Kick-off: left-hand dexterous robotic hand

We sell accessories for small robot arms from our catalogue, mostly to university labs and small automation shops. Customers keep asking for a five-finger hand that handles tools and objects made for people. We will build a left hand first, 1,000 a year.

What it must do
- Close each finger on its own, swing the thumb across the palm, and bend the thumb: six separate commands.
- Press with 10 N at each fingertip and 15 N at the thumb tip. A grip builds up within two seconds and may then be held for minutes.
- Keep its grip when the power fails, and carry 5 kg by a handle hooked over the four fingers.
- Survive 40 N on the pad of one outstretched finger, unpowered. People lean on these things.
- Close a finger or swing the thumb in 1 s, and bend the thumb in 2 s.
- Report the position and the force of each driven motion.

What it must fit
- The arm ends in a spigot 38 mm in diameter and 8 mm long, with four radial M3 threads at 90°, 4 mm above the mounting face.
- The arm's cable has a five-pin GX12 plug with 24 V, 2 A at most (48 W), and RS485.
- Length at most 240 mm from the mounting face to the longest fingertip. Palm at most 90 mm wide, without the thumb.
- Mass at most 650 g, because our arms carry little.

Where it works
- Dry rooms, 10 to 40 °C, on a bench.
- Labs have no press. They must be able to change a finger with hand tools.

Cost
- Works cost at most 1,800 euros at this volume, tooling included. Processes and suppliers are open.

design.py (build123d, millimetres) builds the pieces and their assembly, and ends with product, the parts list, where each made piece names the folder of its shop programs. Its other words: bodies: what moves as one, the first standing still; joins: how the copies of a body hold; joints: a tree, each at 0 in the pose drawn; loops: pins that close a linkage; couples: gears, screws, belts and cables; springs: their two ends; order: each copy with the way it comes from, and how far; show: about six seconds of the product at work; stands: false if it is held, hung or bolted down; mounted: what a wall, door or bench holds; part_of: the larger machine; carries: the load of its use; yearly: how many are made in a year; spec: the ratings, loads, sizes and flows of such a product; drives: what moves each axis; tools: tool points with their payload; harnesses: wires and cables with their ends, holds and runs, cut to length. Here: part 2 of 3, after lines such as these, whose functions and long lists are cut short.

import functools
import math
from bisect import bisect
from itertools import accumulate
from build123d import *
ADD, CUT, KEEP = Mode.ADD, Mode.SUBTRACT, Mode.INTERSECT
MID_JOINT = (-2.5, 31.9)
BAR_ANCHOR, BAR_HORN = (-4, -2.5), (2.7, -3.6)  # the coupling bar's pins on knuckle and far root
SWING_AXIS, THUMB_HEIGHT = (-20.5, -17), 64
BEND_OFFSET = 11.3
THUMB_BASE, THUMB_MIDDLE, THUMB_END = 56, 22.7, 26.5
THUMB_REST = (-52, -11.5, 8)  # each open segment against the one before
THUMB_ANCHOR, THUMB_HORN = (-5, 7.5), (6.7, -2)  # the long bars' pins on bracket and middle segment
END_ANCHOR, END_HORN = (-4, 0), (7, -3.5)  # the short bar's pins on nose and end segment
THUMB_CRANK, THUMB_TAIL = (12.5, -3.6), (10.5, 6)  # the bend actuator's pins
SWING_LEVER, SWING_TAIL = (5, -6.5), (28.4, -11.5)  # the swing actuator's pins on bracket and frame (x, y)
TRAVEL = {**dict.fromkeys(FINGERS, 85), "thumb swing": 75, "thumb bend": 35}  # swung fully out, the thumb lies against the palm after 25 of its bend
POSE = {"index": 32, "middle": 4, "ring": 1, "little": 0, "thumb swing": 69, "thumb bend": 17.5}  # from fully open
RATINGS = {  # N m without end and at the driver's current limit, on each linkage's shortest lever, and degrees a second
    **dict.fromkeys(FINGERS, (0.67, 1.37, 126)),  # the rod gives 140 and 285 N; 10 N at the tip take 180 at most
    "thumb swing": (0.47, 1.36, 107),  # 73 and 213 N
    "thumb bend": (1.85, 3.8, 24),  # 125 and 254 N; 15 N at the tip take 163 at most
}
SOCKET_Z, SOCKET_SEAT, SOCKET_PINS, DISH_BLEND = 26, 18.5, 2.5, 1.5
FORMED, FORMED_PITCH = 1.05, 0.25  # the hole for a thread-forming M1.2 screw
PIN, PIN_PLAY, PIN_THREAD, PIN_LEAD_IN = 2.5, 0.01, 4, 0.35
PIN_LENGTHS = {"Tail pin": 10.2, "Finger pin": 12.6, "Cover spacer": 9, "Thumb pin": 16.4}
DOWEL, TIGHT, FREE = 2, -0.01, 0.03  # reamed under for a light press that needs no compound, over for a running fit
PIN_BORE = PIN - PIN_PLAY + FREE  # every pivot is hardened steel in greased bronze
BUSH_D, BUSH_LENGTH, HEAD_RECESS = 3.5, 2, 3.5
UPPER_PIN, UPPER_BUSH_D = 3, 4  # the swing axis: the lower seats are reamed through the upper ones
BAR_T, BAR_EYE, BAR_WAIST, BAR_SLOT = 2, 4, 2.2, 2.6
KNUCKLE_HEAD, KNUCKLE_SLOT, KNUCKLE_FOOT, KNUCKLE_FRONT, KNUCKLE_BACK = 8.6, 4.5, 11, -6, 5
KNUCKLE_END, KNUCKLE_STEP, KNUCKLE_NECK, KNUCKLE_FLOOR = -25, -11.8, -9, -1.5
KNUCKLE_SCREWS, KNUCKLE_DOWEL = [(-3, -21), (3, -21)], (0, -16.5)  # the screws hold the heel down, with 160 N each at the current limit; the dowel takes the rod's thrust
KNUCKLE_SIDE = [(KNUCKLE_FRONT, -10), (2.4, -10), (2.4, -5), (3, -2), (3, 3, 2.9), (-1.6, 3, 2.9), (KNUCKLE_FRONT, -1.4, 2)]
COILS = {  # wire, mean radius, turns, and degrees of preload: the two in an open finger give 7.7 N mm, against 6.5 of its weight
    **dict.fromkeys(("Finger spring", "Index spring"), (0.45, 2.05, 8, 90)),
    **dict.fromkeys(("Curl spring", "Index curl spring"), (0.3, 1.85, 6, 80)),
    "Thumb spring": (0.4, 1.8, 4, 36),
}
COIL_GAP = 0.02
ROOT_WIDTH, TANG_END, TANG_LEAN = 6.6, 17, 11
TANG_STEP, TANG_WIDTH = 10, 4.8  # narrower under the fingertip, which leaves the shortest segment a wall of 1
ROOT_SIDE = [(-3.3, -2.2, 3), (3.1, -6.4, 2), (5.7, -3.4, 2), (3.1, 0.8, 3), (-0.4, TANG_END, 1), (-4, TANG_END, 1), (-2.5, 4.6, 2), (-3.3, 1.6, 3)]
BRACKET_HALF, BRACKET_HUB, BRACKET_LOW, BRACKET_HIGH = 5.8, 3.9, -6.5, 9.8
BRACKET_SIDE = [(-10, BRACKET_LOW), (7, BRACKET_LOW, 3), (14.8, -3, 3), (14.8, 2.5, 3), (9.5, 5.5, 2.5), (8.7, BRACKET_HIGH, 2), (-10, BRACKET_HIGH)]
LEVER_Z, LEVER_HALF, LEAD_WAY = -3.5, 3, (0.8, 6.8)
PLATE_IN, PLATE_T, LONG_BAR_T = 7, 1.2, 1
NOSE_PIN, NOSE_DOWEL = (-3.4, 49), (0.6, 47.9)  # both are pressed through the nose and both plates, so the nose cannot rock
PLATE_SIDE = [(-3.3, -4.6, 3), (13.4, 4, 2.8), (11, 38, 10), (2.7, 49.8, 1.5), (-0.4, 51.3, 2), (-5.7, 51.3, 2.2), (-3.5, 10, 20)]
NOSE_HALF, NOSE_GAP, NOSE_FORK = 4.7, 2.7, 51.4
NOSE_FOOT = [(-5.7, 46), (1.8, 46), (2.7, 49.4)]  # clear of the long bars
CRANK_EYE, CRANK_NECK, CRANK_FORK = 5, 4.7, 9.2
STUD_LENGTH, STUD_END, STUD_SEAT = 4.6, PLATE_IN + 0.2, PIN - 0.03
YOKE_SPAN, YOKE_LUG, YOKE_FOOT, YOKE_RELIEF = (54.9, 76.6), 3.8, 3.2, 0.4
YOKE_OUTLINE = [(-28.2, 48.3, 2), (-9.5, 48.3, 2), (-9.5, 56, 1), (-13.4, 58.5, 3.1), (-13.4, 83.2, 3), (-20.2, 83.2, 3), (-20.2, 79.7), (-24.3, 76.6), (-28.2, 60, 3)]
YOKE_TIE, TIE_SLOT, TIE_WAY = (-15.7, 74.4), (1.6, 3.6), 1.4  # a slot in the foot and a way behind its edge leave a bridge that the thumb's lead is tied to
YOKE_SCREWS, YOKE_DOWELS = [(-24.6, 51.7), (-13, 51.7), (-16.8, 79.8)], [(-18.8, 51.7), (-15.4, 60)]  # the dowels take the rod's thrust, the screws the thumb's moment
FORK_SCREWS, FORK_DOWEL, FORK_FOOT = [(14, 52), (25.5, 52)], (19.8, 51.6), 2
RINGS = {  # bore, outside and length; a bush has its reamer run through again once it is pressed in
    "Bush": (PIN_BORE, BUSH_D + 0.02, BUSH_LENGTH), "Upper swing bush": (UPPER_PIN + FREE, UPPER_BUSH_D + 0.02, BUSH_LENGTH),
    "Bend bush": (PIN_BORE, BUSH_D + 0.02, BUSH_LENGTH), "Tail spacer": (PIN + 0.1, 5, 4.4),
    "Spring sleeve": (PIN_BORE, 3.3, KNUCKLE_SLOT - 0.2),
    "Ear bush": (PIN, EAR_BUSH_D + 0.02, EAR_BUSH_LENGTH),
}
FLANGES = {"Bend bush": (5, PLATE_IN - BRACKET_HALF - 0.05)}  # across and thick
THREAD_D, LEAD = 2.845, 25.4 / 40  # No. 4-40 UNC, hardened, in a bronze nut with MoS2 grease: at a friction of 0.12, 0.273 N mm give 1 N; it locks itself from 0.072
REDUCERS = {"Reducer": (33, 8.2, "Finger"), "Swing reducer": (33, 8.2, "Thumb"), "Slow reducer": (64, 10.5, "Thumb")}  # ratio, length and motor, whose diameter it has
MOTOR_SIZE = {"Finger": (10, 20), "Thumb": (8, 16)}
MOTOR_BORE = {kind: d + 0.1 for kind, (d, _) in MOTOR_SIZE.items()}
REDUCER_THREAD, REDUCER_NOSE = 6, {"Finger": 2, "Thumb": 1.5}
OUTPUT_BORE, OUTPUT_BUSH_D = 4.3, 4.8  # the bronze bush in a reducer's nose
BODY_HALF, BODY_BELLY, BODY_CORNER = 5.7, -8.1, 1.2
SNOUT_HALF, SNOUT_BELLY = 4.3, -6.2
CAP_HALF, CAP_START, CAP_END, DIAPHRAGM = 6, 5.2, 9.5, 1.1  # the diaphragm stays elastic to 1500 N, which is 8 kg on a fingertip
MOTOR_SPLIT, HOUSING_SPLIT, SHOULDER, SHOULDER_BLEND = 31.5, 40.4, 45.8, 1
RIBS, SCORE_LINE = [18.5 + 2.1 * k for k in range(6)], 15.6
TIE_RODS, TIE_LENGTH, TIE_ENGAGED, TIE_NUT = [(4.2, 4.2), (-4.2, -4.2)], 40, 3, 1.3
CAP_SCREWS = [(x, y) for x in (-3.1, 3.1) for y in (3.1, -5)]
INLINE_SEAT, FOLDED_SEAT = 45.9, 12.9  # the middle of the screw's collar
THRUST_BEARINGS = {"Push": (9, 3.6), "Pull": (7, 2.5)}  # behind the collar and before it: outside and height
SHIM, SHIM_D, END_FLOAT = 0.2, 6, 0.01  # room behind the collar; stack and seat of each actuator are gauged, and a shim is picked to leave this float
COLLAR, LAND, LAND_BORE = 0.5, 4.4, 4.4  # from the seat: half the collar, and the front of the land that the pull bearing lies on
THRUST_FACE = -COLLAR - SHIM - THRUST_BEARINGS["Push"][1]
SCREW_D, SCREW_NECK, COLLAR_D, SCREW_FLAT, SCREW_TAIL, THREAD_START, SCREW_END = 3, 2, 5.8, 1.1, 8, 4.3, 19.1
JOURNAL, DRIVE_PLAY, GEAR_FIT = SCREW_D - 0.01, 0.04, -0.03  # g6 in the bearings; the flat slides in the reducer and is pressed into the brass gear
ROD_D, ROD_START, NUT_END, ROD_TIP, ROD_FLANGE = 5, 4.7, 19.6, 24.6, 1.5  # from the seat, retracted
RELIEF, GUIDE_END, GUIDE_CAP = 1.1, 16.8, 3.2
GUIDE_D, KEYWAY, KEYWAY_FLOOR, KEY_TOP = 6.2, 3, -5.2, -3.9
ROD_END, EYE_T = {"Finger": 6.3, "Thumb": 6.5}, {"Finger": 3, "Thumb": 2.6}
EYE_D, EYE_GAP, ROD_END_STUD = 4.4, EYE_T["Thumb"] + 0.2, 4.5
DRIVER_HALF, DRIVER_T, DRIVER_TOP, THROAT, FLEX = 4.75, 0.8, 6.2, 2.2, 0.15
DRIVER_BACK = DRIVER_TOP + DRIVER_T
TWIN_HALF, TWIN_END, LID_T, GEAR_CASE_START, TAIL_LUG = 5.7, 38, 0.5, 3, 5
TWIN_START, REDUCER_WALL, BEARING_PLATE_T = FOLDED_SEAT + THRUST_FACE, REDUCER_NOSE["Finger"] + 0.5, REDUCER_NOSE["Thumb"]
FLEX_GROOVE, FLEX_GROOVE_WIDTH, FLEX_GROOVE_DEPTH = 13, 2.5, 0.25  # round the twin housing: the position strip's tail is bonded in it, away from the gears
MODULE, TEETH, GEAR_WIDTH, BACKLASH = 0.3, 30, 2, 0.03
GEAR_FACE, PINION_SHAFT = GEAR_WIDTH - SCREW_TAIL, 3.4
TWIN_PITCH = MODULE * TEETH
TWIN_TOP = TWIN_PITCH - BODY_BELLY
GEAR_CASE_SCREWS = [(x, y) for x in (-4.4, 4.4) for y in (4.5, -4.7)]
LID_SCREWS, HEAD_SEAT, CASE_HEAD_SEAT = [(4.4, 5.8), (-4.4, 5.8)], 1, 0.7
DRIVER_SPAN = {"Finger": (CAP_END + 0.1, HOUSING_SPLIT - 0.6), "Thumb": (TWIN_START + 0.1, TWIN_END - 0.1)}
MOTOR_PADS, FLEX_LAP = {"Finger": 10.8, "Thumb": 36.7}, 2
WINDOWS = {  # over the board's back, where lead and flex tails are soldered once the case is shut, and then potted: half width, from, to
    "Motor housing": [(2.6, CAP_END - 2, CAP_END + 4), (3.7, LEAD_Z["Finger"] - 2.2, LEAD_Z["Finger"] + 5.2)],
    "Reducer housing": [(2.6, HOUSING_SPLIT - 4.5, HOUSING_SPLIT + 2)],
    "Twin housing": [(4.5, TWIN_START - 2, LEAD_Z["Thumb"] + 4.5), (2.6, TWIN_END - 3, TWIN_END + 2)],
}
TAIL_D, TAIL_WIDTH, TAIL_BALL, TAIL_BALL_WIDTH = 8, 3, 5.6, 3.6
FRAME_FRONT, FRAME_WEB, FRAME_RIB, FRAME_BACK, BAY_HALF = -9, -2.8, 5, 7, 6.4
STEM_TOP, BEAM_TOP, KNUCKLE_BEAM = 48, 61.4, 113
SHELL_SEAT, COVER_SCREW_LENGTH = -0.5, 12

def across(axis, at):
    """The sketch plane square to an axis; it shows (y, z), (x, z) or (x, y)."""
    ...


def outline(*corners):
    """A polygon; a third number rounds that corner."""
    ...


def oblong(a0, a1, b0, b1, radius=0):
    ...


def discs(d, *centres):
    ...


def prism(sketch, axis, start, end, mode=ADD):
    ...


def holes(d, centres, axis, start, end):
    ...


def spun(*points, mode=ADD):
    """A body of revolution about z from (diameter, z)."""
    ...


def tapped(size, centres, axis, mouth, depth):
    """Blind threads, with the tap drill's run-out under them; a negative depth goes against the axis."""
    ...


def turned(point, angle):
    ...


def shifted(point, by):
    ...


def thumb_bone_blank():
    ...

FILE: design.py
# ---- Finger mechanism
def make_knuckle():
    head, foot = KNUCKLE_HEAD / 2, KNUCKLE_FOOT / 2
    with BuildPart() as knuckle:
        prism(outline(*KNUCKLE_SIDE), "x", -head, head)
        prism(oblong(-foot, foot, KNUCKLE_END, KNUCKLE_NECK), "y", KNUCKLE_FRONT, KNUCKLE_BACK)
        prism(oblong(-foot, foot, KNUCKLE_END, KNUCKLE_STEP), "y", KNUCKLE_FLOOR, KNUCKLE_BACK, CUT)  # room for the actuator's nose
        prism(oblong(-3, 3, -14, -8), "y", 2.4, KNUCKLE_BACK, CUT)
        prism(oblong(-KNUCKLE_SLOT / 2, KNUCKLE_SLOT / 2, -14, 6), "y", 1.9, KNUCKLE_BACK, CUT)  # the rod sinks in here as the finger closes
        prism(oblong(-KNUCKLE_SLOT / 2, KNUCKLE_SLOT / 2, -6.2, 6), "y", KNUCKLE_FRONT, KNUCKLE_BACK, CUT)
        holes(BUSH_D + TIGHT, [(0, 0)], "x", -head, head)
        holes(DOWEL + TIGHT, [BAR_ANCHOR], "x", -head, head)
        holes(2.5, KNUCKLE_SCREWS, "y", KNUCKLE_FRONT, KNUCKLE_FLOOR)  # M2.5
        holes(DOWEL + TIGHT, [KNUCKLE_DOWEL], "y", KNUCKLE_FRONT, KNUCKLE_FLOOR)
    return knuckle.part


def make_far_root():
    half = ROOT_WIDTH / 2
    with BuildPart() as root:
        prism(outline(*ROOT_SIDE), "x", -half, half)
        for side in (-1, 1):
            prism(oblong(-8, 8, TANG_STEP, TANG_END), "x", side * TANG_WIDTH / 2, side * half, CUT)
        prism(oblong(-8, 8, -8, 3.4), "x", -BAR_SLOT / 2, BAR_SLOT / 2, CUT)
        holes(BUSH_D + TIGHT, [(0, 0)], "x", -half, half)
        holes(DOWEL + TIGHT, [BAR_HORN], "x", -half, half)
    return root.part


BARS = {  # length between the eyes, thickness, the eyes' bore and outside
    "Finger bar": (math.dist(BAR_ANCHOR, shifted(MID_JOINT, BAR_HORN)), BAR_T, DOWEL + FREE, BAR_EYE),
    "Thumb long bar": (math.dist(turned(THUMB_ANCHOR, -THUMB_REST[0]), shifted((0, THUMB_BASE), turned(THUMB_HORN, THUMB_REST[1]))), LONG_BAR_T, PIN_BORE, BAR_EYE + 0.8),
    "Thumb short bar": (math.dist(turned(END_ANCHOR, -THUMB_REST[1]), shifted((0, THUMB_MIDDLE), turned(END_HORN, THUMB_REST[2]))), BAR_T, DOWEL + FREE, BAR_EYE),
}


def make_bar(name):
    length, thickness, bore, eye = BARS[name]
    waist = BAR_WAIST + eye - BAR_EYE
    with BuildPart() as bar:
        with BuildSketch():
            Rectangle(length, waist, align=(Align.MIN, Align.CENTER))
            with Locations((0, 0), (length, 0)):
                Circle(eye / 2)
            fillet([corner for corner in vertices() if abs(corner.Y) > 1], 2)
            with Locations((0, 0), (length, 0)):
                Circle(bore / 2, mode=CUT)
        extrude(amount=thickness)
    return bar.part


def coil(name):
    """Where the wire runs onto the coil and how far it winds, in degrees, and the coil's height."""
    wire, radius, turns, _ = COILS[name]
    start, end = (math.degrees(math.atan2(z, y) + side * math.acos(radius / math.hypot(y, z))) for (y, z), side in zip(SPRING_TIPS[name], (1, -1)))
    wound = (end - start) % 360 + 360 * turns
    return start, wound, (wire + COIL_GAP) * wound / 360


def make_spring(name):
    """A torsion spring on a pivot pin, which takes up the play of the linkage."""
    (wire, radius, *_), (start, _, height) = COILS[name], coil(name)
    with BuildPart() as spring:
        with BuildLine() as path:
            turns = Edge.make_helix(wire + COIL_GAP, height, radius, (0, 0, -height / 2)).rotate(Axis.Z, start)
            leg = Line((*SPRING_TIPS[name][0], -height / 2), turns @ 0)
            add(turns)
            Line(turns @ 1, (*SPRING_TIPS[name][1], height / 2))
        with BuildSketch(Plane(leg @ 0, z_dir=leg % 0)):
            Circle(wire / 2)
        sweep(path=path.wire())
    return spring.part


def make_pivot_pin(name):
    half, d = PIN_LENGTHS[name] / 2, PIN - PIN_PLAY
    with BuildPart() as pin:
        spun((0, -half), (d - 0.4, -half), (d, PIN_LEAD_IN - half), (d, half - PIN_LEAD_IN), (d - 0.4, half), (0, half))
        for side in (-1, 1):
            tapped(1.6, [(0, 0)], "z", side * half, -side * PIN_THREAD)
    return pin.part


def make_bar_stud():
    half, d = STUD_LENGTH / 2, PIN - PIN_PLAY
    with BuildPart() as stud:
        spun((1.6, -half), (d - 0.4, -half), (d, PIN_LEAD_IN - half), (d, half - PIN_LEAD_IN), (d - 0.4, half), (1.6, half))
    return stud.part


# ---- Thumb mechanism
def lug(x, y, radius):
    """The plan of a lug that stands out from the frame's web."""
    return outline((x - radius, FRAME_WEB), (x - radius, y - radius, radius - 0.01), (x + radius, y - radius, radius - 0.01), (x + radius, FRAME_WEB))


def make_swing_yoke():
    with BuildPart() as yoke:
        prism(lug(*SWING_AXIS, YOKE_LUG), "z", *YOKE_SPAN)
        prism(oblong(-30, -10, THUMB_HEIGHT + BRACKET_LOW - 0.05, THUMB_HEIGHT + BRACKET_HIGH + 0.05), "y", -30, FRAME_WEB, CUT)
        prism(outline(*YOKE_OUTLINE), "y", FRAME_WEB - YOKE_FOOT, FRAME_WEB)
        prism(oblong(-34, -18.4, BEAM_TOP, 90, 2.1), "y", FRAME_WEB - YOKE_RELIEF, FRAME_WEB, CUT)  # clears the index finger's actuator
        (x, z), (wide, long) = YOKE_TIE, TIE_SLOT
        prism(oblong(x - wide / 2, x + wide / 2, z - long / 2, z + long / 2, 0.78), "y", FRAME_WEB - YOKE_FOOT, FRAME_WEB, CUT)
        prism(oblong(x - wide / 2, -10, z - long / 2, z + long / 2, 0.78), "y", FRAME_WEB - TIE_WAY, FRAME_WEB, CUT)
        holes(PIN + TIGHT, [SWING_AXIS], "z", YOKE_SPAN[0], THUMB_HEIGHT)
        holes(UPPER_PIN + TIGHT, [SWING_AXIS], "z", THUMB_HEIGHT, YOKE_SPAN[1])
        holes(DOWEL + TIGHT, YOKE_DOWELS, "y", FRAME_WEB - YOKE_FOOT, FRAME_WEB)
        with Locations(*[Pos(x, FRAME_WEB - YOKE_FOOT, z) * Rot(90, 0, 0) for x, z in YOKE_SCREWS]):
            CounterSinkHole(1.35, 2.8, YOKE_FOOT, 90)
    return yoke.part


def make_tail_fork():
    level, half, x, heel, wide = THUMB_HEIGHT + LEVER_Z, TAIL_LUG / 2, SWING_TAIL[0], FORK_SCREWS[0][0] - 3, PIN_LENGTHS["Tail pin"] / 2
    with BuildPart() as fork:
        prism(lug(*SWING_TAIL, half), "z", level - wide, level + wide)
        prism(oblong(20, 35, level - half - 0.05, level + half + 0.05), "y", -20, FRAME_WEB, CUT)
        prism(outline((heel, 49, 1), (x, 49, 1), (x + half, level - wide), (x + half, level + wide), (x - half, level + wide), (heel, 55, 2)), "y", FRAME_WEB - FORK_FOOT, FRAME_WEB)
        holes(PIN, [SWING_TAIL], "z", level - wide, level + wide)
        holes(DOWEL + TIGHT, [FORK_DOWEL], "y", FRAME_WEB - FORK_FOOT, FRAME_WEB)
        with Locations(*[Pos(x, FRAME_WEB - FORK_FOOT, z) * Rot(90, 0, 0) for x, z in FORK_SCREWS]):
            CounterSinkHole(1.1, 2.25, 3, 90)
    return fork.part


def make_thumb_bracket():
    with BuildPart() as bracket:
        prism(outline((-3.4, -BRACKET_HUB, 3.8), (3.4, -BRACKET_HUB, 3.8), (BRACKET_HALF, 4, 3), (BRACKET_HALF, 16), (-BRACKET_HALF, 16), (-BRACKET_HALF, 4, 3)), "z", BRACKET_LOW, BRACKET_HIGH)
        with BuildSketch(across("z", BRACKET_LOW)):
            SlotCenterPoint([v / 2 for v in SWING_LEVER], SWING_LEVER, 4.6)
        extrude(amount=2 * LEVER_HALF)
        prism(outline(*BRACKET_SIDE), "x", -10, 10, KEEP)
        prism(oblong(-10, -4, LEVER_Z - EYE_GAP / 2, LEVER_Z + EYE_GAP / 2), "x", -10, 10, CUT)  # fork for the rod end
        prism(oblong(-10, 5, *LEAD_WAY, 2.1), "x", -10, 10, CUT)  # the lead crosses the swing axis here
        prism(oblong(-2.4, 2.4, 2.9, 20, 2.1), "z", 2.6, BRACKET_HIGH, CUT)
        holes(BUSH_D + TIGHT, [(0, 0)], "z", BRACKET_LOW, LEAD_WAY[0])
        holes(UPPER_BUSH_D + TIGHT, [(0, 0)], "z", LEAD_WAY[1], BRACKET_HIGH)
        holes(BUSH_D + TIGHT, [(BEND_OFFSET, 0)], "x", -10, 10)
        holes(STUD_SEAT, [shifted(THUMB_ANCHOR, (BEND_OFFSET, 0))], "x", -10, 10)
        holes(DOWEL + TIGHT, [SWING_LEVER], "z", BRACKET_LOW, 0)
    return bracket.part


def make_bush(name):
    bore, outside, length = RINGS[name]
    with BuildPart() as bush:
        spun((bore, 0), (outside, 0), (outside, length - 0.3), (outside - 0.2, length), (bore, length))
        if name in FLANGES:
            flange, thick = FLANGES[name]
            spun((bore, -thick), (flange, -thick), (flange, 0), (bore, 0))
    return bush.part


PLATE_HOLES = [((0, 0), PIN), (THUMB_TAIL, STUD_SEAT), (NOSE_DOWEL, DOWEL + TIGHT), (NOSE_PIN, STUD_SEAT)]
CRANK_SLANT, CRANK_ARM = math.degrees(math.atan2(THUMB_CRANK[1], THUMB_CRANK[0])), math.hypot(*THUMB_CRANK)
CRANK_PINS = [(0, 0), turned(THUMB_HORN, -CRANK_SLANT)]


def make_thumb_plate():
    with BuildPart() as plate:
        prism(outline(*PLATE_SIDE), "z", 0, PLATE_T)
        prism(outline((0, 8, 2), (9, 13, 2), (7.4, 37, 2), (-0.8, 45, 1.5)), "z", 0, PLATE_T, CUT)
        for centre, d in PLATE_HOLES:
            holes(d, [centre], "z", 0, PLATE_T)
    return plate.part


def make_thumb_crank():
    """Its neck lies in the nose, and its shoulders space the long bars."""
    with BuildPart() as crank:
        with BuildSketch(Plane.YZ):
            SlotCenterPoint((CRANK_ARM / 2, 0), (CRANK_ARM, 0), CRANK_EYE)
        extrude(amount=BRACKET_HALF, both=True)
        for side in (-1, 1):
            prism(oblong(-4, CRANK_NECK, -4, 4), "x", side * (NOSE_GAP - 0.1), side * 8, CUT)
            prism(oblong(CRANK_FORK, 17, -4, 4), "x", side * DOWELS["Link dowel"][1] / 2, side * 8, CUT)
        prism(oblong(-4, 1.5, -4, 4), "x", -BAR_T / 2 - 0.1, BAR_T / 2 + 0.1, CUT)  # passes the short bar's eye
        prism(oblong(CRANK_FORK, 17, -4, 4), "x", -EYE_GAP / 2, EYE_GAP / 2, CUT)
        holes(PIN, CRANK_PINS, "x", -8, 8)
        holes(DOWEL + TIGHT, [(CRANK_ARM, 0)], "x", -8, 8)
    return crank.part


def make_thumb_nose():
    with BuildPart() as nose:
        prism(outline(*NOSE_FOOT, (3.2, 54), (3.2, 59.6, 3.1), (-5.9, 57.5, 2), (-5.9, 54), (-5.7, 51.2)), "x", -NOSE_HALF, NOSE_HALF)
        prism(outline(*NOSE_FOOT, (-0.6, 51.2), (-5.7, 51.2)), "x", -PLATE_IN, PLATE_IN)
        prism(oblong(-8, 8, NOSE_FORK, 62), "x", -NOSE_GAP, NOSE_GAP, CUT)
        holes(BUSH_D + TIGHT, [(0, THUMB_BASE)], "x", -8, 8)
        holes(DOWEL + TIGHT, [NOSE_DOWEL, shifted(END_ANCHOR, (0, THUMB_BASE))], "x", -8, 8)
        holes(STUD_SEAT, [NOSE_PIN], "x", -8, 8)
    return nose.part


def make_thumb_bone():
    with BuildPart() as bone:
        add(thumb_bone_blank())
        prism(oblong(-8, 12, -8, 3.4), "x", -BAR_SLOT / 2, BAR_SLOT / 2, CUT)
        holes(BUSH_D + TIGHT, [(0, 0)], "x", -4, 4)
        holes(DOWEL + TIGHT, [END_HORN], "x", -4, 4)
    return bone.part


# ---- Actuators
def body_section(inset=0.0):
    return oblong(inset - BODY_HALF, BODY_HALF - inset, BODY_BELLY + inset, BODY_HALF - inset, BODY_CORNER - inset)


def snout_section():
    return oblong(-SNOUT_HALF, SNOUT_HALF, SNOUT_BELLY, SNOUT_HALF, 0.8)


def twin_section(top=TWIN_TOP, bottom=SNOUT_BELLY, inset=0.0):
    return oblong(inset - TWIN_HALF, TWIN_HALF - inset, bottom + inset, top - inset, 1.5 - inset)


def tie_rod_grooves(width):
    """The tie rods lie in grooves beside motor and reducer."""
    with BuildSketch() as grooves:
        SlotCenterPoint((0, 0), TIE_RODS[0], width)
    return grooves.sketch


def channel_corners(centre=0.0, side=-1, throat=((THROAT, 3), (THROAT, 5))):
    """The channel beside a motor: a throat for the wires, room for the chips, and a groove for each edge of the board."""
    half = [*throat, (3.2, 5), (4.2, 5.7), (4.2, DRIVER_TOP - 0.1), (DRIVER_HALF + 0.1, DRIVER_TOP - 0.1), (DRIVER_HALF + 0.1, DRIVER_BACK + 0.1)]
    return [(x, centre + side * y) for x, y in half] + [(-x, centre + side * y) for x, y in reversed(half)]


def thrust_seats(seat):
    """Diameter and floor of the bores for the two thrust bearings."""
    return [(THRUST_BEARINGS["Push"][0], seat - COLLAR), (THRUST_BEARINGS["Pull"][0], seat + COLLAR + THRUST_BEARINGS["Pull"][1])]


def screw_bores(seat):
    """Bearing seats, guide bore, the keyway for the rod's key and the position strip, and the guide cap's screw holes."""
    for d, floor in [*thrust_seats(seat), (LAND_BORE, seat + LAND)]:
        holes(d, [(0, 0)], "z", seat - 6, floor)
    holes(GUIDE_D, [(0, 0)], "z", seat + LAND, seat + GUIDE_END)
    prism(oblong(-KEYWAY / 2, KEYWAY / 2, KEYWAY_FLOOR, 0), "z", seat - 6, seat + GUIDE_END, CUT)
    holes(FORMED, CAP_SCREWS, "z", seat + GUIDE_END - 3.6, seat + GUIDE_END)


def windows(name, start, end):
    for half, low, high in WINDOWS[name]:
        prism(oblong(-half, half, low, high, 1.6), "y", start, end, CUT)


def head_seats(centres, face, floor):
    """Notches in the corners that sink the M1.2 heads."""
    for x, y in centres:
        a, b = x + math.copysign(1.3, x), y + math.copysign(1.3, y)
        prism(oblong(a - 2.5, a + 2.5, b - 2.5, b + 2.5, 1.1), "z", face, floor, CUT)


def make_front_housing():
    with BuildPart() as housing:
        prism(body_section(), "z", HOUSING_SPLIT, SHOULDER + SHOULDER_BLEND / 2)
        chamfer(housing.edges().group_by(Axis.Z)[-1], SHOULDER_BLEND)
        prism(snout_section(), "z", SHOULDER, INLINE_SEAT + GUIDE_END)
        screw_bores(INLINE_SEAT)
        tapped(1.6, TIE_RODS, "z", HOUSING_SPLIT, TIE_ENGAGED + 0.6)
    return housing.part

def make_reducer_housing():
    """The gear motor is screwed into its wall up to the shoulder; its spigot centres it in the front housing and backs the push bearing."""
    face = INLINE_SEAT + THRUST_FACE
    with BuildPart() as housing:
        prism(body_section(), "z", MOTOR_SPLIT, HOUSING_SPLIT)
        prism(discs(THRUST_BEARINGS["Push"][0] - 0.03), "z", HOUSING_SPLIT, face)
        holes(MOTOR_BORE["Finger"], [(0, 0)], "z", MOTOR_SPLIT, face - REDUCER_WALL)
        prism(tie_rod_grooves(1.8), "z", MOTOR_SPLIT, face - REDUCER_WALL, CUT)
        prism(oblong(-THROAT, THROAT, -DRIVER_TOP, 0), "z", MOTOR_SPLIT, face - REDUCER_WALL, CUT)
        holes(REDUCER_THREAD, [(0, 0)], "z", MOTOR_SPLIT, face)  # M6 x 0.5
        prism(outline(*channel_corners(throat=())), "z", MOTOR_SPLIT, HOUSING_SPLIT, CUT)
        holes(1.7, TIE_RODS, "z", MOTOR_SPLIT, HOUSING_SPLIT)
        windows("Reducer housing", BODY_BELLY, -DRIVER_TOP)
    return housing.part


def motor_profile():
    with BuildPart() as profile:
        prism(body_section(), "z", CAP_END, MOTOR_SPLIT)
        holes(MOTOR_SIZE["Finger"][0] - 0.5, [(0, 0)], "z", CAP_END, MOTOR_SPLIT)
        prism(outline(*channel_corners()), "z", CAP_END, MOTOR_SPLIT, CUT)
        prism(tie_rod_grooves(1.7), "z", CAP_END, MOTOR_SPLIT, CUT)
    return profile.part


def make_motor_housing():
    with BuildPart() as housing:
        add(motor_profile())
        for z in RIBS:
            prism(body_section(-1) - body_section(0.25), "z", z, z + 0.8, CUT)
        prism(body_section(-1) - body_section(0.15), "z", SCORE_LINE, SCORE_LINE + 0.4, CUT)
        holes(MOTOR_BORE["Finger"], [(0, 0)], "z", CAP_END, MOTOR_SPLIT)
        windows("Motor housing", BODY_BELLY, -DRIVER_TOP)
    return housing.part


def make_sensor_cap():
    """The tail stud stands on a diaphragm that carries the strain gauge."""
    shoulder = TAIL_BALL_WIDTH / 2
    with BuildPart() as cap:
        prism(oblong(-CAP_HALF, CAP_HALF, BODY_BELLY, CAP_HALF, 1.5), "z", CAP_START, CAP_END)
        spun((0, 0.1 - shoulder), (2.99, 0.1 - shoulder), (2.99, shoulder), (4, shoulder), (4, CAP_START), (0, CAP_START))
        holes(7.8, [(0, 0)], "z", CAP_START + DIAPHRAGM, CAP_END)
        prism(outline((-2.7, 0), (-2.7, -DRIVER_BACK - 0.25, 1.1), (2.7, -DRIVER_BACK - 0.25, 1.1), (2.7, 0)), "z", CAP_START + DIAPHRAGM, CAP_END, CUT)
        holes(1.7, TIE_RODS, "z", CAP_START, CAP_END)
        tapped(2, [(0, 0)], "z", 0.1 - shoulder, 3.5)
    return cap.part


def make_guide_cap():
    with BuildPart() as cap:
        prism(snout_section(), "z", 0, GUIDE_CAP)
        head_seats(CAP_SCREWS, GUIDE_CAP, GUIDE_CAP - HEAD_SEAT)
        holes(ROD_D, [(0, 0)], "z", 0, GUIDE_CAP)
        holes(1.3, CAP_SCREWS, "z", 0, GUIDE_CAP)
    return cap.part


def flatted(more=0.0):
    """The 3 mm shaft with one flat that carries the drive's torque."""
    with BuildSketch() as shaft:
        Circle((SCREW_D + more) / 2)
        add(oblong(-2, 2, SCREW_FLAT + max(more, 0) / 2, 2), mode=CUT)
    return shaft.sketch


def make_lead_screw():
    with BuildPart() as screw:
        spun((0, -SCREW_TAIL), (SCREW_D - 0.6, -SCREW_TAIL), (JOURNAL, 0.3 - SCREW_TAIL), (JOURNAL, -COLLAR), (COLLAR_D, -COLLAR), (COLLAR_D, COLLAR), (JOURNAL, COLLAR),
             (JOURNAL, THREAD_START - RELIEF), (SCREW_NECK, THREAD_START - RELIEF), (SCREW_NECK, THREAD_START), (THREAD_D, THREAD_START),
             (THREAD_D, SCREW_END - 0.4), (THREAD_D - 0.8, SCREW_END), (0, SCREW_END))
        prism(oblong(-2, 2, SCREW_FLAT, 2), "z", -SCREW_TAIL, GEAR_FACE, CUT)
    return screw.part


def make_push_rod():
    with BuildPart() as rod:
        spun((0, ROD_START), (ROD_D - 0.04, ROD_START), (ROD_D - 0.04, ROD_TIP - 0.2), (ROD_D - 0.44, ROD_TIP), (0, ROD_TIP))
        with BuildSketch(across("z", ROD_START)):  # stop flange, with the key that keeps the rod from turning
            Circle(GUIDE_D / 2 - 0.3)
            add(oblong(0.12 - KEYWAY / 2, KEYWAY / 2 - 0.12, KEY_TOP, 0))
            fillet([corner for corner in vertices() if KEY_TOP + 0.1 < corner.Y < -1], 1.05)
        extrude(amount=ROD_FLANGE)
        holes(THREAD_D, [(0, 0)], "z", ROD_START, NUT_END)
        holes(SCREW_D, [(0, 0)], "z", NUT_END, ROD_TIP)
    return rod.part


def make_rod_end(kind):
    shoulder = -ROD_END[kind]
    with BuildPart() as end:
        with BuildSketch(Plane.XZ):
            add(outline((0, shoulder - ROD_END_STUD), (1.2, shoulder - ROD_END_STUD), (1.5, shoulder - ROD_END_STUD + 0.3), (1.5, shoulder - RELIEF), (1.15, shoulder - RELIEF),
                        (1.15, shoulder), (EYE_D / 2, shoulder), (EYE_D / 2, EYE_D / 2, EYE_D / 2 - 0.1), (0, EYE_D / 2)))
        revolve(axis=Axis.Z)
        for side in (-1, 1):
            prism(oblong(-3, 3, shoulder + 1, 3), "x", side * EYE_T[kind] / 2, side * 3, CUT)
        holes(DOWEL + FREE, [(0, 0)], "x", -2, 2)
    return end.part


def twin_profile():
    with BuildPart() as profile:
        prism(twin_section(), "z", TWIN_START, TWIN_END)
        holes(LAND_BORE, [(0, 0)], "z", TWIN_START, TWIN_END)
        prism(oblong(-KEYWAY / 2, KEYWAY / 2, KEYWAY_FLOOR, 0), "z", TWIN_START, TWIN_END, CUT)
        holes(MOTOR_SIZE["Thumb"][0] - 0.5, [(0, TWIN_PITCH)], "z", TWIN_START, TWIN_END)
        prism(outline(*channel_corners(TWIN_PITCH, 1)), "z", TWIN_START, TWIN_END, CUT)
    return profile.part


def make_twin_housing():
    with BuildPart() as housing:
        add(twin_profile())
        prism(oblong(-7, 7, -7, SNOUT_HALF + 0.1), "z", FOLDED_SEAT + GUIDE_END, TWIN_END, CUT)
        screw_bores(FOLDED_SEAT)
        holes(MOTOR_BORE["Thumb"], [(0, TWIN_PITCH)], "z", TWIN_START, TWIN_END)
        prism(twin_section(inset=-1) - twin_section(inset=FLEX_GROOVE_DEPTH), "z", FLEX_GROOVE, FLEX_GROOVE + FLEX_GROOVE_WIDTH, CUT)
        windows("Twin housing", TWIN_PITCH + DRIVER_TOP, TWIN_TOP)
        holes(FORMED, GEAR_CASE_SCREWS, "z", TWIN_START, TWIN_START + 3.8)
        holes(FORMED, LID_SCREWS, "z", TWIN_END - 3.2, TWIN_END)
    return housing.part


def make_gear_case():
    """Covers the spur gears; its floor under the tail lug is the force sensor's diaphragm."""
    floor, rim, half = GEAR_CASE_START + DIAPHRAGM, TWIN_START - BEARING_PLATE_T, TAIL_LUG / 2
    with BuildPart() as case:
        prism(twin_section(TWIN_TOP - 0.8), "z", GEAR_CASE_START, rim)
        head_seats(GEAR_CASE_SCREWS, GEAR_CASE_START, GEAR_CASE_START + CASE_HEAD_SEAT)
        prism(oblong(-half, half, -half, half, 0.5), "z", -half, GEAR_CASE_START)
        holes(TWIN_PITCH + 1, [(0, 0), (0, TWIN_PITCH)], "z", floor, rim)
        prism(oblong(-3.2, 3.2, 0, TWIN_PITCH), "z", floor, rim, CUT)
        prism(oblong(-4.4, 4.4, TWIN_PITCH, TWIN_PITCH + DRIVER_TOP + 0.1, 1.1), "z", floor, rim, CUT)
        holes(1.3, GEAR_CASE_SCREWS, "z", GEAR_CASE_START, rim)
        for axis in "xy":
            holes(PIN_BORE, [(0, 0)], axis, -half, half)
    return case.part


BEARING_PLATE_HOLES = [((0, 0), JOURNAL + FREE), ((0, TWIN_PITCH), REDUCER_THREAD)]


def make_bearing_plate():
    """Backs the push bearing and carries the screw's journal; the gear motor is screwed into it, M6 x 0.5, up to the shoulder."""
    with BuildPart() as plate:
        prism(twin_section(TWIN_TOP - 0.8), "z", 0, BEARING_PLATE_T)
        for centre, d in BEARING_PLATE_HOLES:
            holes(d, [centre], "z", 0, BEARING_PLATE_T)
        prism(oblong(-KEYWAY / 2, KEYWAY / 2, -7, KEYWAY_FLOOR + 0.6), "z", 0, BEARING_PLATE_T, CUT)  # notches for the sensors' flex tails
        prism(oblong(-3.6, 3.6, TWIN_PITCH + 5.4, TWIN_TOP), "z", 0, BEARING_PLATE_T, CUT)
        holes(1.3, GEAR_CASE_SCREWS, "z", 0, BEARING_PLATE_T)
    return plate.part


def make_motor_lid():
    with BuildPart() as lid:
        prism(twin_section(bottom=SNOUT_HALF + 0.1), "z", 0, LID_T)
        holes(1.3, LID_SCREWS, "z", 0, LID_T)
    return lid.part


def gear_blank():
    """Involute teeth of 20 degrees, with a tooth on +x."""
    pitch = TWIN_PITCH / 2
    base, involute = pitch * math.cos(math.radians(20)), lambda a: math.tan(a) - a
    radii = (pitch - 1.25 * MODULE, base, pitch, pitch + MODULE)
    halves = [math.degrees((math.pi * MODULE / 2 - BACKLASH) / TWIN_PITCH + involute(math.radians(20)) - involute(math.acos(min(base / r, 1)))) for r in radii]
    with BuildPart() as gear:
        with BuildSketch(across("z", -SCREW_TAIL)):
            with BuildLine():
                for k in range(TEETH):
                    rising, falling = ([turned((r, 0), 360 * k / TEETH + side * half) for r, half in zip(radii, halves)] for side in (-1, 1))
                    for flank in (rising, falling):
                        Line(flank[0], flank[1])
                        ThreePointArc(*flank[1:])
                    Line(rising[-1], falling[-1])
                    Line(falling[0], turned(rising[0], 360 / TEETH))
            make_face()
        extrude(amount=GEAR_WIDTH)
    return gear.part


def make_screw_gear():
    with BuildPart() as gear:
        add(gear_blank())
        prism(flatted(GEAR_FIT), "z", -SCREW_TAIL, GEAR_FACE, CUT)
    return gear.part


def make_motor_pinion():
    with BuildPart() as pinion:
        add(gear_blank())
        prism(discs(JOURNAL), "z", GEAR_FACE, GEAR_FACE + PINION_SHAFT)
        prism(oblong(-2, 2, SCREW_FLAT, 2), "z", GEAR_FACE + PINION_SHAFT - GEAR_WIDTH, 0, CUT)
    return pinion.part


def make_driver_board(kind):
    with BuildPart() as board:
        prism(oblong(*DRIVER_SPAN[kind], -DRIVER_HALF, DRIVER_HALF), "z", 0, DRIVER_T)
    return board.part


# ---- Bought parts
def make_reducer_case(name):
    """The shoulder behind the threaded nose lies at z = 0."""
    _, length, kind = REDUCERS[name]
    d, nose, rear = MOTOR_SIZE[kind][0], REDUCER_NOSE[kind], -length
    with BuildPart() as case:
        spun((OUTPUT_BUSH_D, nose), (REDUCER_THREAD, nose), (REDUCER_THREAD, 0), (d, 0), (d, rear), (5.5, rear), (5.5, rear + 2), (d - 1.5, rear + 2), (d - 1.5, -1), (OUTPUT_BUSH_D, -1))
    return case.part


def make_reducer_bush(name):
    """It stands proud inside the case, so that the carrier's shoulder runs on bronze too."""
    return make_ring(OUTPUT_BORE, OUTPUT_BUSH_D, -1.35, REDUCER_NOSE[REDUCERS[name][2]])


def make_reducer_sun():
    return make_ring(1, 2, 2.2, 5)


def make_reducer_carrier(name):
    """Its socket is round at the mouth and flatted below; the shaft slides in it, so no thrust reaches the gears."""
    _, length, kind = REDUCERS[name]
    d, face, rear = MOTOR_SIZE[kind][0] - 2.3, REDUCER_NOSE[kind] + 0.2, -length
    journal, end = OUTPUT_BORE - FREE, face - PINION_SHAFT
    with BuildPart() as carrier:
        spun((0, face), (journal, face), (journal, -1.4), (d, -1.4), (d, rear + 2.2), (2.2, rear + 2.2), (2.2, rear + 5.5), (0, rear + 5.5))
        holes(SCREW_D + DRIVE_PLAY, [(0, 0)], "z", end + GEAR_WIDTH - 0.2, face)
        prism(flatted(DRIVE_PLAY), "z", end - 0.2, face, CUT)
    return carrier.part


def make_motor_stator(kind):
    d, length = MOTOR_SIZE[kind]
    with BuildPart() as stator:
        spun((1.04, 1.5), (5.5, 1.5), (5.5, 0), (d, 0), (d, -length), (1.04, -length), (1.04, 2.5 - length), (d - 1, 2.5 - length), (d - 1, -1),
             (d - 3, -1), (d - 3, 4 - length), (1.04, 4 - length))
    return stator.part


def make_motor_rotor(kind):
    d, length = MOTOR_SIZE[kind]
    with BuildPart() as rotor:
        spun((0, 5), (1, 5), (1, 3.8 - length), (d - 2.6, 3.8 - length), (d - 2.6, -1.3), (d - 1.4, -1.3), (d - 1.4, 2.6 - length), (1, 2.6 - length), (1, 0.5 - length), (0, 0.5 - length))
    return rotor.part


def make_shaft_washer(kind):
    """The half of a thrust bearing that turns, with the ball cage; it bears on the collar at z = 0."""
    d, high = THRUST_BEARINGS[kind]
    with BuildPart() as washer:
        spun((SCREW_D, 0), (d - 0.2, 0), (d - 0.2, high - 1), (SCREW_D + 0.2, high - 1), (SCREW_D + 0.2, 1), (SCREW_D, 1))
    return washer.part


def make_housing_washer(kind):
    d, high = THRUST_BEARINGS[kind]
    return make_ring(SCREW_D + 0.2, d, high - 1, high)


def flex_tail(x0, x1, *path):
    """A ribbon through (y, z) points, which lie on its face toward -y."""
    prism(outline(*path, *[(y + FLEX, z) for y, z in reversed(path)]), "x", x0, x1)


def folded_tail(x0, x1, low):
    """Bonded up the gear case's wall, and over the edge of the driver board onto its back."""
    wall, back = TWIN_PITCH + DRIVER_TOP - FLEX, TWIN_PITCH + DRIVER_BACK
    flex_tail(x0, x1, (wall, low), (wall, TWIN_START - 1.2), (back, TWIN_START), (back, TWIN_START + FLEX_LAP))


def make_position_strip(kind):
    """Resistive strip with a flex tail that is soldered to the back of the driver board."""
    seat, floor = INLINE_SEAT if kind == "Finger" else FOLDED_SEAT, KEYWAY_FLOOR
    with BuildPart() as strip:
        prism(oblong(-1.4, 1.4, floor, floor + 0.4), "z", seat + 3.2, seat + GUIDE_END - 0.1)
        low = HOUSING_SPLIT - 0.4 if kind == "Finger" else TWIN_START - FLEX
        flex_tail(-1.2, 1.2, (floor, low), (floor, seat + 4))
        if kind == "Finger":
            prism(oblong(-1.2, 1.2, -DRIVER_BACK - FLEX, floor + FLEX), "z", low, low + FLEX)
            flex_tail(-1.2, 1.2, (-DRIVER_BACK - FLEX, DRIVER_SPAN[kind][1] - FLEX_LAP), (-DRIVER_BACK - FLEX, low + FLEX))
        else:  # out over the housing's end, along its belly, round it in the groove and down into the window
            belly, back, edge = SNOUT_BELLY - FLEX, TWIN_PITCH + DRIVER_BACK, WINDOWS["Twin housing"][0][0]
            start, end = FLEX_GROOVE + 0.6, FLEX_GROOVE + FLEX_GROOVE_WIDTH - 0.1
            prism(oblong(-1.2, 1.2, belly, floor + FLEX), "z", low, TWIN_START)
            flex_tail(-1.2, 1.2, (belly, low), (belly, FLEX_GROOVE), (belly + FLEX_GROOVE_DEPTH, start), (belly + FLEX_GROOVE_DEPTH, end))
            band = twin_section(inset=FLEX_GROOVE_DEPTH - FLEX) - twin_section(inset=FLEX_GROOVE_DEPTH)
            prism(band & outline((0, belly), (7, belly), (7, TWIN_TOP), (edge, TWIN_TOP), (edge, 0), (0, 0)), "z", start, end)
            prism(oblong(edge - FLEX, edge, back, TWIN_TOP - FLEX) + oblong(0.6, edge, back, back + FLEX), "z", start, end)
            flex_tail(0.6, 3, (back, TWIN_START + 0.3), (back, end))
    return strip.part


def make_wiper():
    """A contact leaf on its insulator, drawn 0.2 into the strip that it presses on."""
    root, tip, end = KEY_TOP - 0.3, KEYWAY_FLOOR + 0.2, ROD_START + ROD_FLANGE
    with BuildPart() as wiper:
        prism(oblong(root, KEY_TOP, ROD_START, end), "x", -1.1, 1.1)
        prism(outline((root + 0.1, end), (root, end), (tip, ROD_START), (tip + 0.1, ROD_START)), "x", -1.1, 1.1)
    return wiper.part


def make_strain_gauge(kind):
    """Full-bridge diaphragm rosette with a flex tail that is soldered to the back of the driver board."""
    floor = (CAP_START if kind == "Finger" else GEAR_CASE_START) + DIAPHRAGM
    x, top = (0, -DRIVER_BACK - FLEX) if kind == "Finger" else (-1.4, TWIN_PITCH + DRIVER_TOP)
    with BuildPart() as gauge:
        prism(discs(6.5), "z", floor, floor + FLEX)
        prism(oblong(x - 1.6, x + 1.6, 0, top), "z", floor, floor + FLEX)
        if kind == "Finger":
            flex_tail(x - 1.6, x + 1.6, (top, floor), (top, CAP_END + FLEX_LAP))
        else:
            folded_tail(x - 1.6, x + 1.6, floor)
    return gauge.part


def make_ring(bore, outside, start, end):
    with BuildPart() as ring:
        spun((bore, start), (outside, start), (outside, end), (bore, end))
    return ring.part


def make_tail_race():
    with BuildPart() as race:
        Cylinder(TAIL_D / 2, TAIL_WIDTH)
        Sphere(TAIL_BALL / 2 + 0.02, mode=CUT)
    return race.part


def make_tail_ball():
    with BuildPart() as ball:
        Sphere(TAIL_BALL / 2)
        Box(TAIL_D, TAIL_D, TAIL_BALL_WIDTH, mode=KEEP)
        Cylinder(1.5, TAIL_D, mode=CUT)
    return ball.part


def socket_section(play=0.0):
    """GX12 panel cut-out: M12 with two flats."""
    with BuildSketch() as cut_out:
        with Locations((0, SOCKET_Z)):
            Circle(6 + play / 2)
            Rectangle(11.2 + play, 14, mode=KEEP)
    return cut_out.sketch


def make_socket():
    """GX12 five-pin socket; the flange bears on z = 0."""
    with BuildPart() as socket:
        spun((0, -3), (10, -3), (10, -1.5), (15, -1.5), (15, 0), (12, 0), (12, 9), (9.6, 9), (9.6, 2.5), (0, 2.5))
        for side in (-1, 1):
            prism(oblong(-7, 7, 0, 9), "x", side * 5.6, side * 7, CUT)
        prism(Rot(0, 0, 36) * oblong(-1, 1, 4, 5.3, 0.4), "z", 4, 9)  # the key that lets the plug in one way only
        with Locations((0, 0, 1)), PolarLocations(SOCKET_PINS, 5, 90):
            Cylinder(0.5, 13)
    return socket.part


def make_socket_insert():
    with BuildPart() as insert:
        prism(discs(9.6), "z", 2.5, 4)
        with PolarLocations(SOCKET_PINS, 5, 90):
            Cylinder(0.5, 13, mode=CUT)
    return insert.part


def make_socket_nut():
    with BuildPart() as nut:
        spun((12, 0), (15, 0), (15, 1.7), (14.4, 2), (12, 2))
        prism(oblong(-7, 7, -8, 8), "z", 0, 2, KEEP)
    return nut.part


def make_tie_rod():
    with BuildPart() as rod:
        spun((0, 0), (1.6, 0), (1.6, 0.2 - TIE_LENGTH), (1.2, -TIE_LENGTH), (0, -TIE_LENGTH))
    return rod.part


def make_tie_nut():
    with BuildPart() as nut:
        with BuildSketch():
            RegularPolygon(1.6, 6, major_radius=False)
        extrude(amount=TIE_NUT)
        spun((1.6, 0), (3.1, 0), (3.8, 0.2), (3.8, TIE_NUT - 0.2), (3.1, TIE_NUT), (1.6, TIE_NUT), mode=KEEP)
    return nut.part


HEADS = {("ISO7045", 2): (4, 1.6), ("ISO4762", 2.5): (4.5, 2.5), ("ISO10642", 2): (4.48, 1.24), ("ISO10642", 2.5): (5.6, 1.55), ("ISO10642", 3): (6.72, 1.86),
         ("TAPPING", 1.7): (3.2, 1.4), ("TAPPING", 2.2): (4.2, 1.8), ("wafer", 1.6): (3.2, 0.5), ("micro", 1.2): (2, 0.7)}
SCREWS = {  # standard, diameter, length
    "Pivot screw": ("wafer", 1.6, 3), "Bar screw": ("wafer", 1.6, 4), "Cap screw": ("micro", 1.2, 5), "Gear case screw": ("micro", 1.2, 8),
    "Lid screw": ("micro", 1.2, 3), "Thumb cover screw": ("wafer", 1.6, 5), "Tail screw": ("ISO7045", 2, 3), "Board screw": ("ISO7045", 2, 5),
    "Yoke screw": ("ISO10642", 2.5, 10), "Knuckle screw": ("ISO4762", 2.5, 6), "Fork screw": ("ISO10642", 2, 6), "Foot screw": ("ISO10642", 3, 10),
    "Shell screw": ("TAPPING", 1.7, COVER_SCREW_LENGTH), "Cuff screw": ("TAPPING", 2.2, 9.5),
}
DOWELS = {"Short dowel": (DOWEL, 6), "Link dowel": (DOWEL, 8), "Nose dowel": (DOWEL, 16), "Lower swing dowel": (PIN, 6), "Upper swing dowel": (UPPER_PIN, 6)}


def make_screw(name):
    standard, d, length = SCREWS[name]
    head, high = HEADS[standard, d]
    top = 0 if standard == "ISO10642" else high
    crown = [(d, -high), (head, 0)] if standard == "ISO10642" else [(d, 0), (head, 0), (head, 0.6 * high), (head - 0.6 * high, high)]
    with BuildPart() as screw:
        spun((0, -length), (0.75 * d, -length), (d, 0.125 * d - length), *crown, (0, top))
        with BuildSketch(across("z", top)):
            if standard in ("ISO4762", "ISO10642"):
                RegularPolygon(0.38 * d, 6, major_radius=False)
            else:
                Rectangle(0.55 * head, 0.13 * head)
                Rectangle(0.13 * head, 0.55 * head)
        extrude(amount=-0.6 * high, mode=CUT)
    return screw.part


def make_dowel(name):
    d, length = DOWELS[name]
    with BuildPart() as dowel:
        Cylinder((d + 0.005) / 2, length, align=(Align.CENTER, Align.CENTER, Align.MIN))
        chamfer(dowel.edges().filter_by(GeomType.CIRCLE), d / 10)
    return dowel.part


# ---- Linkages
def follow(anchor, joint, horn, angle):
    """How far a crossed bar bends the next link when this one bends by angle. The bar runs from anchor to horn, which is measured from joint."""
    bar, pin, arm = math.dist(anchor, shifted(joint, horn)), turned(anchor, -angle), math.hypot(*horn)
    span = math.dist(pin, joint)
    corner = math.acos((span ** 2 + arm ** 2 - bar ** 2) / (2 * span * arm))
    return math.degrees(math.atan2(pin[1] - joint[1], pin[0] - joint[0]) + corner - math.atan2(horn[1], horn[0]))


def finger_curl(angle):
    return follow(BAR_ANCHOR, MID_JOINT, BAR_HORN, angle)


def thumb_curl(angle):
    return follow(turned(THUMB_ANCHOR, -THUMB_REST[0]), (0, THUMB_BASE), turned(THUMB_HORN, THUMB_REST[1]), angle)


def thumb_end_curl(angle):
    return follow(turned(END_ANCHOR, -THUMB_REST[1]), (0, THUMB_MIDDLE), turned(END_HORN, THUMB_REST[2]), thumb_curl(angle))


SPRING_TIPS = {  # where the two legs bear, as fitted
    "Finger spring": [(-4, -6.05), (3.35, 5)],
    "Index spring": [(-4, -6.05), turned((3.35, 5), POSE["index"])],
    "Curl spring": [(-4.2, -4.1), (-2.5, 3.2)],
    "Index curl spring": [(-4.2, -4.1), turned((-2.5, 3.2), finger_curl(POSE["index"]))],
    "Thumb spring": [turned((6, 3.25), THUMB_REST[2] + thumb_end_curl(POSE["thumb bend"])), (-3.7, -5)],
}


def spot(place, x=0, y=0, z=0):
    return list((place * Pos(x, y, z)).position)


def way(place, direction):
    return list(Vector(spot(place, *direction)) - place.position)


def on(link, point, x=0):
    return link * Pos(x, *point)


def aimed(start, end, side):
    """A place at start with z toward end and x along side."""
    return Location(Plane(start.position, x_dir=side, z_dir=end.position - start.position))


# ---- The hand, copy by copy
X, Y, Z, MINUS_X, MINUS_Y, MINUS_Z = (1, 0, 0), (0, 1, 0), (0, 0, 1), (-1, 0, 0), (0, -1, 0), (0, 0, -1)
HAND, FLAT, FROM_FRONT, FROM_BACK, FLIP = Location(), Location(Plane.YZ), Rot(90, 0, 0), Rot(-90, 0, 0), Rot(180, 0, 0)
places, bodies, joins, joints, loops, couples, drives, springs, tips, order, actuators = {}, {"palm": []}, [], [], [], [], [], [], [], [], {}


def put(piece, body, place, *join):
    """One more copy of a piece; join is the copy that it is fixed to, and how."""
    places.setdefault(piece, []).append(place)
    copy = f"{piece}-{len(places[piece])}"
    bodies.setdefault(body, []).append(copy)
    if join:
        joins.append([copy, *join])
    return copy


def step(copies, place=None, direction=Z, travel=20):
    copies = [copies] if isinstance(copies, str) else list(copies)
    return {"put": copies} if place is None else {"put": copies, "from": way(place, direction), "travel": travel}


def led(copy, place, *moves):
    return {"put": [copy], "path": [way(place, move) for move in moves]}


def group(name, *steps):
    order.append({"group": name, "steps": list(steps)})
    return "@" + name


def screws(piece, body, seats):
    return step([put(piece, body, seat) for seat in seats], seats[0], Z, SCREWS[piece][2] + 3)


def sideways(place, x, side):
    return place * Pos(side * x, 0, 0) * Rot(0, 90 * side, 0)


def side_screws(piece, body, place, x):
    return [screws(piece, body, [sideways(place, x, side)]) for side in (1, -1)]


def bushes(body, place, x, seat, piece="Bush"):
    return [step(put(piece, body, sideways(place, x, side) * FLIP, seat, "press"), place, (side, 0, 0), 5) for side in (1, -1)]


def pin(piece, body, place, side=MINUS_X, *join):
    return step(put(piece, body, sideways(place, 0, 1), *join), place, side, 20)


def pivot(piece, body, place):
    return [pin(piece, body, place), *side_screws("Pivot screw", body, place, PIN_LENGTHS[piece] / 2)]


def dowel(piece, body, place, seat):
    return step(put(piece, body, sideways(place, -DOWELS[piece][1] / 2, 1), seat, "press"), place, MINUS_X, DOWELS[piece][1] + 3)


def pegs(seat, centres, face):
    """Dowels that lie flush with a foot's front and stand out of its back."""
    return step([put("Short dowel", "palm", Pos(x, face, z) * FROM_BACK, seat, "press") for x, z in centres], HAND, Y, 8)


def bar(piece, body, start, end, x=0):
    along, side = end.position - start.position, way(start, X)
    return put(piece, body, Location(Plane(spot(start, x - BARS[piece][1] / 2), x_dir=along, z_dir=side)))


def spring(piece, first, second, place):
    copy = put(piece, first, place * FLAT)
    ends = [[body, spot(on(place, tip, side * coil(piece)[2] / 2))] for body, tip, side in zip((first, second), SPRING_TIPS[piece], (-1, 1))]
    springs.append({"copy": copy, "from": ends[0], "to": ends[1]})
    return copy


def hinge(name, fixed, moves, place, axis=X, span=None):
    joints.append({"name": name, "type": "hinge", "on": fixed, "moves": moves, "at": spot(place), "axis": way(place, axis), **({"range": span} if span else {})})


def travel(name, curl=lambda angle: angle):
    return [round(curl(end) - curl(POSE[name]), 2) for end in (0, TRAVEL[name])]


def loop(first, second, place, axis=X):
    loops.append({"between": [first, second], "at": spot(place), "axis": way(place, axis)})


def actuator(name, kind, tail, eye_at, side, gearing="Reducer"):
    """A linear servo from its tail pivot to the pin that eye_at(angle) places."""
    inline, place = kind == "Finger", aimed(tail, eye_at(POSE[name]), side)
    case, rod, screw, rotor = (f"{name} {part}" for part in ("actuator", "rod", "screw", "rotor"))
    seat_z, (ratio, length, _) = INLINE_SEAT if inline else FOLDED_SEAT, REDUCERS[gearing]
    stroke = lambda angle: (eye_at(angle).position - tail.position).length - seat_z - ROD_TIP - ROD_END[kind]
    seat, out = place * Pos(0, 0, seat_z), stroke(POSE[name])
    slider, cap = seat * Pos(0, 0, out), seat * Pos(0, 0, GUIDE_END)
    spindle, output = (seat, screw) if inline else (seat * Rot(0, 0, 90), f"{name} pinion")
    shoulder = seat * (Pos(0, 0, THRUST_FACE - REDUCER_WALL) if inline else Pos(0, TWIN_PITCH, THRUST_FACE) * FLIP)
    motor = shoulder * Pos(0, 0, -length)

    housing = put("Front housing" if inline else "Twin housing", case, place)
    mount = put("Reducer housing", case, place) if inline else put("Bearing plate", case, place * Pos(0, 0, TWIN_START - BEARING_PLATE_T))
    tube = put("Motor housing", case, place) if inline else housing
    lead_screw, push_rod, guide = put("Lead screw", screw, spindle), put("Push rod", rod, slider), put("Guide cap", case, cap)
    push, pull = ([put(f"{load} shaft washer", screw, face), put(f"{load} housing washer", case, face)]
                  for load, face in (("Push", seat * Pos(0, 0, -COLLAR - SHIM) * FLIP), ("Pull", seat * Pos(0, 0, COLLAR))))
    shim = put("Thrust shim", screw, seat * Pos(0, 0, -COLLAR - SHIM))
    stator, armature = put(f"{kind} motor stator", case, motor), put(f"{kind} motor rotor", rotor, motor)
    reducer = [put(f"{gearing} case", case, shoulder), put(f"{gearing} sun", rotor, motor, armature, "press"), put(f"{gearing} carrier", output, shoulder)]
    output_bush = put(f"{gearing} bush", case, shoulder)
    board_place = place * (Pos(0, -DRIVER_BACK, 0) if inline else Pos(0, TWIN_PITCH + DRIVER_BACK, 0) * Rot(0, 0, 180)) * Location(Plane.ZX)
    board = put(f"{kind} driver board", case, board_place, tube, "glue")  # the potting in the windows bonds it into its grooves
    strip = put(f"{kind} position strip", case, place, housing, "glue")
    sensor = put("Sensor cap" if inline else "Gear case", case, place)
    gauge = put(f"{kind} strain gauge", case, place, sensor, "glue")
    joins.extend([[strip, board, "solder"], [gauge, board, "solder"]])

    fit_screw = step(group(f"{name} spindle", step(lead_screw), step(shim, place, MINUS_Z, 9), step(push, place, MINUS_Z, 9), step(pull, place, Z, 21)), place, MINUS_Z, 28)
    gear_motor = [step([stator, armature]), step([*reducer, output_bush], motor, Z, 8), step(mount, motor, Z, 12)]  # screwed home on the bench, gripped by the motor
    fit_sensor = step(group(f"{name} force sensor", step(sensor), step(gauge, place, Z, 10)), place, MINUS_Z, 10)
    fit_rod = [step(group(f"{name} slider", step(push_rod), step(put("Wiper", rod, slider, push_rod, "glue"), place, MINUS_Y, 3)), place, Z, 18),
               step(guide, place, Z, 22), screws("Cap screw", case, [cap * Pos(x, y, GUIDE_CAP - HEAD_SEAT) for x, y in CAP_SCREWS]),
               step(put(f"{kind} rod end", rod, aimed(eye_at(POSE[name]), slider * Pos(0, 0, 60), way(eye_at(0), Z) if name == "thumb swing" else side)), place, Z, 6)]
    if inline:
        steps = [step(strip, place, MINUS_Z, 25), fit_screw, step(group(f"{name} gear motor", *gear_motor), place, MINUS_Z, 12), *fit_rod,
                 step(board, place, MINUS_Z, 32), step(tube, place, MINUS_Z, 25),
                 step([put("Tie rod", case, place * Pos(x, y, HOUSING_SPLIT + TIE_ENGAGED)) for x, y in TIE_RODS], place, MINUS_Z, 42), fit_sensor,
                 step([put("Tie nut", case, place * Pos(x, y, CAP_START - TIE_NUT) * Rot(0, 0, 90)) for x, y in TIE_RODS], place, MINUS_Z, 8),
                 step([put("Tail ball", case, place), put("Tail race", "palm", tail)], place, MINUS_Z, 6),
                 screws("Tail screw", case, [place * Pos(0, 0, -TAIL_BALL_WIDTH / 2) * FLIP])]
    else:
        gear = put("Screw gear", screw, spindle, lead_screw, "press")  # the screw's tip stands on the anvil, as the rod comes later
        pinion = put("Motor pinion", output, seat * Pos(0, TWIN_PITCH, 0) * Rot(0, 0, 180), reducer[2], "glue")  # the flat drives; the compound only keeps it in
        steps = [fit_screw, step(board, place, MINUS_Z, 32), step(group(f"{name} gear motor", *gear_motor, step(pinion, place, MINUS_Z, 6)), place, MINUS_Z, 32),
                 step(gear, place, MINUS_Z, 5), step(strip, place, MINUS_Z, 25), fit_sensor,
                 screws("Gear case screw", case, [place * Pos(x, y, GEAR_CASE_START + CASE_HEAD_SEAT) * FLIP for x, y in GEAR_CASE_SCREWS]), *fit_rod,
                 step(put("Motor lid", case, place * Pos(0, 0, TWIN_END)), place, Z, 5), screws("Lid screw", case, [place * Pos(x, y, TWIN_END + LID_T) for x, y in LID_SCREWS])]
        hinge(output, case, output, seat * Pos(0, TWIN_PITCH, 0), Z)

    joints.append({"name": rod, "type": "slide", "on": case, "moves": rod, "at": spot(cap), "axis": way(place, Z), "range": [stroke(0) - out, stroke(TRAVEL[name]) - out]})
    hinge(screw, case, screw, seat, Z)
    hinge(rotor, case, rotor, motor, Z if inline else MINUS_Z)
    couples.append({"follows": screw, "drive": rod, "ratio": -360 / LEAD, "between": [lead_screw, push_rod]})  # the power flows from the rotor to the rod; listed from the rod back
    if not inline:
        couples.append({"follows": output, "drive": screw, "ratio": -1, "between": [pinion, gear]})
    couples.append({"follows": rotor, "drive": output, "ratio": ratio, "between": reducer[1:], "unit": True})
    drives.append({"joint": name, "by": [stator, armature], **dict(zip(("rated", "peak", "speed"), RATINGS[name]))})
    actuators[name] = {"kind": kind, "place": place, "tube": tube, "board": board, "motor": stator, "motor place": motor}
    return group(case, step(housing), *steps)
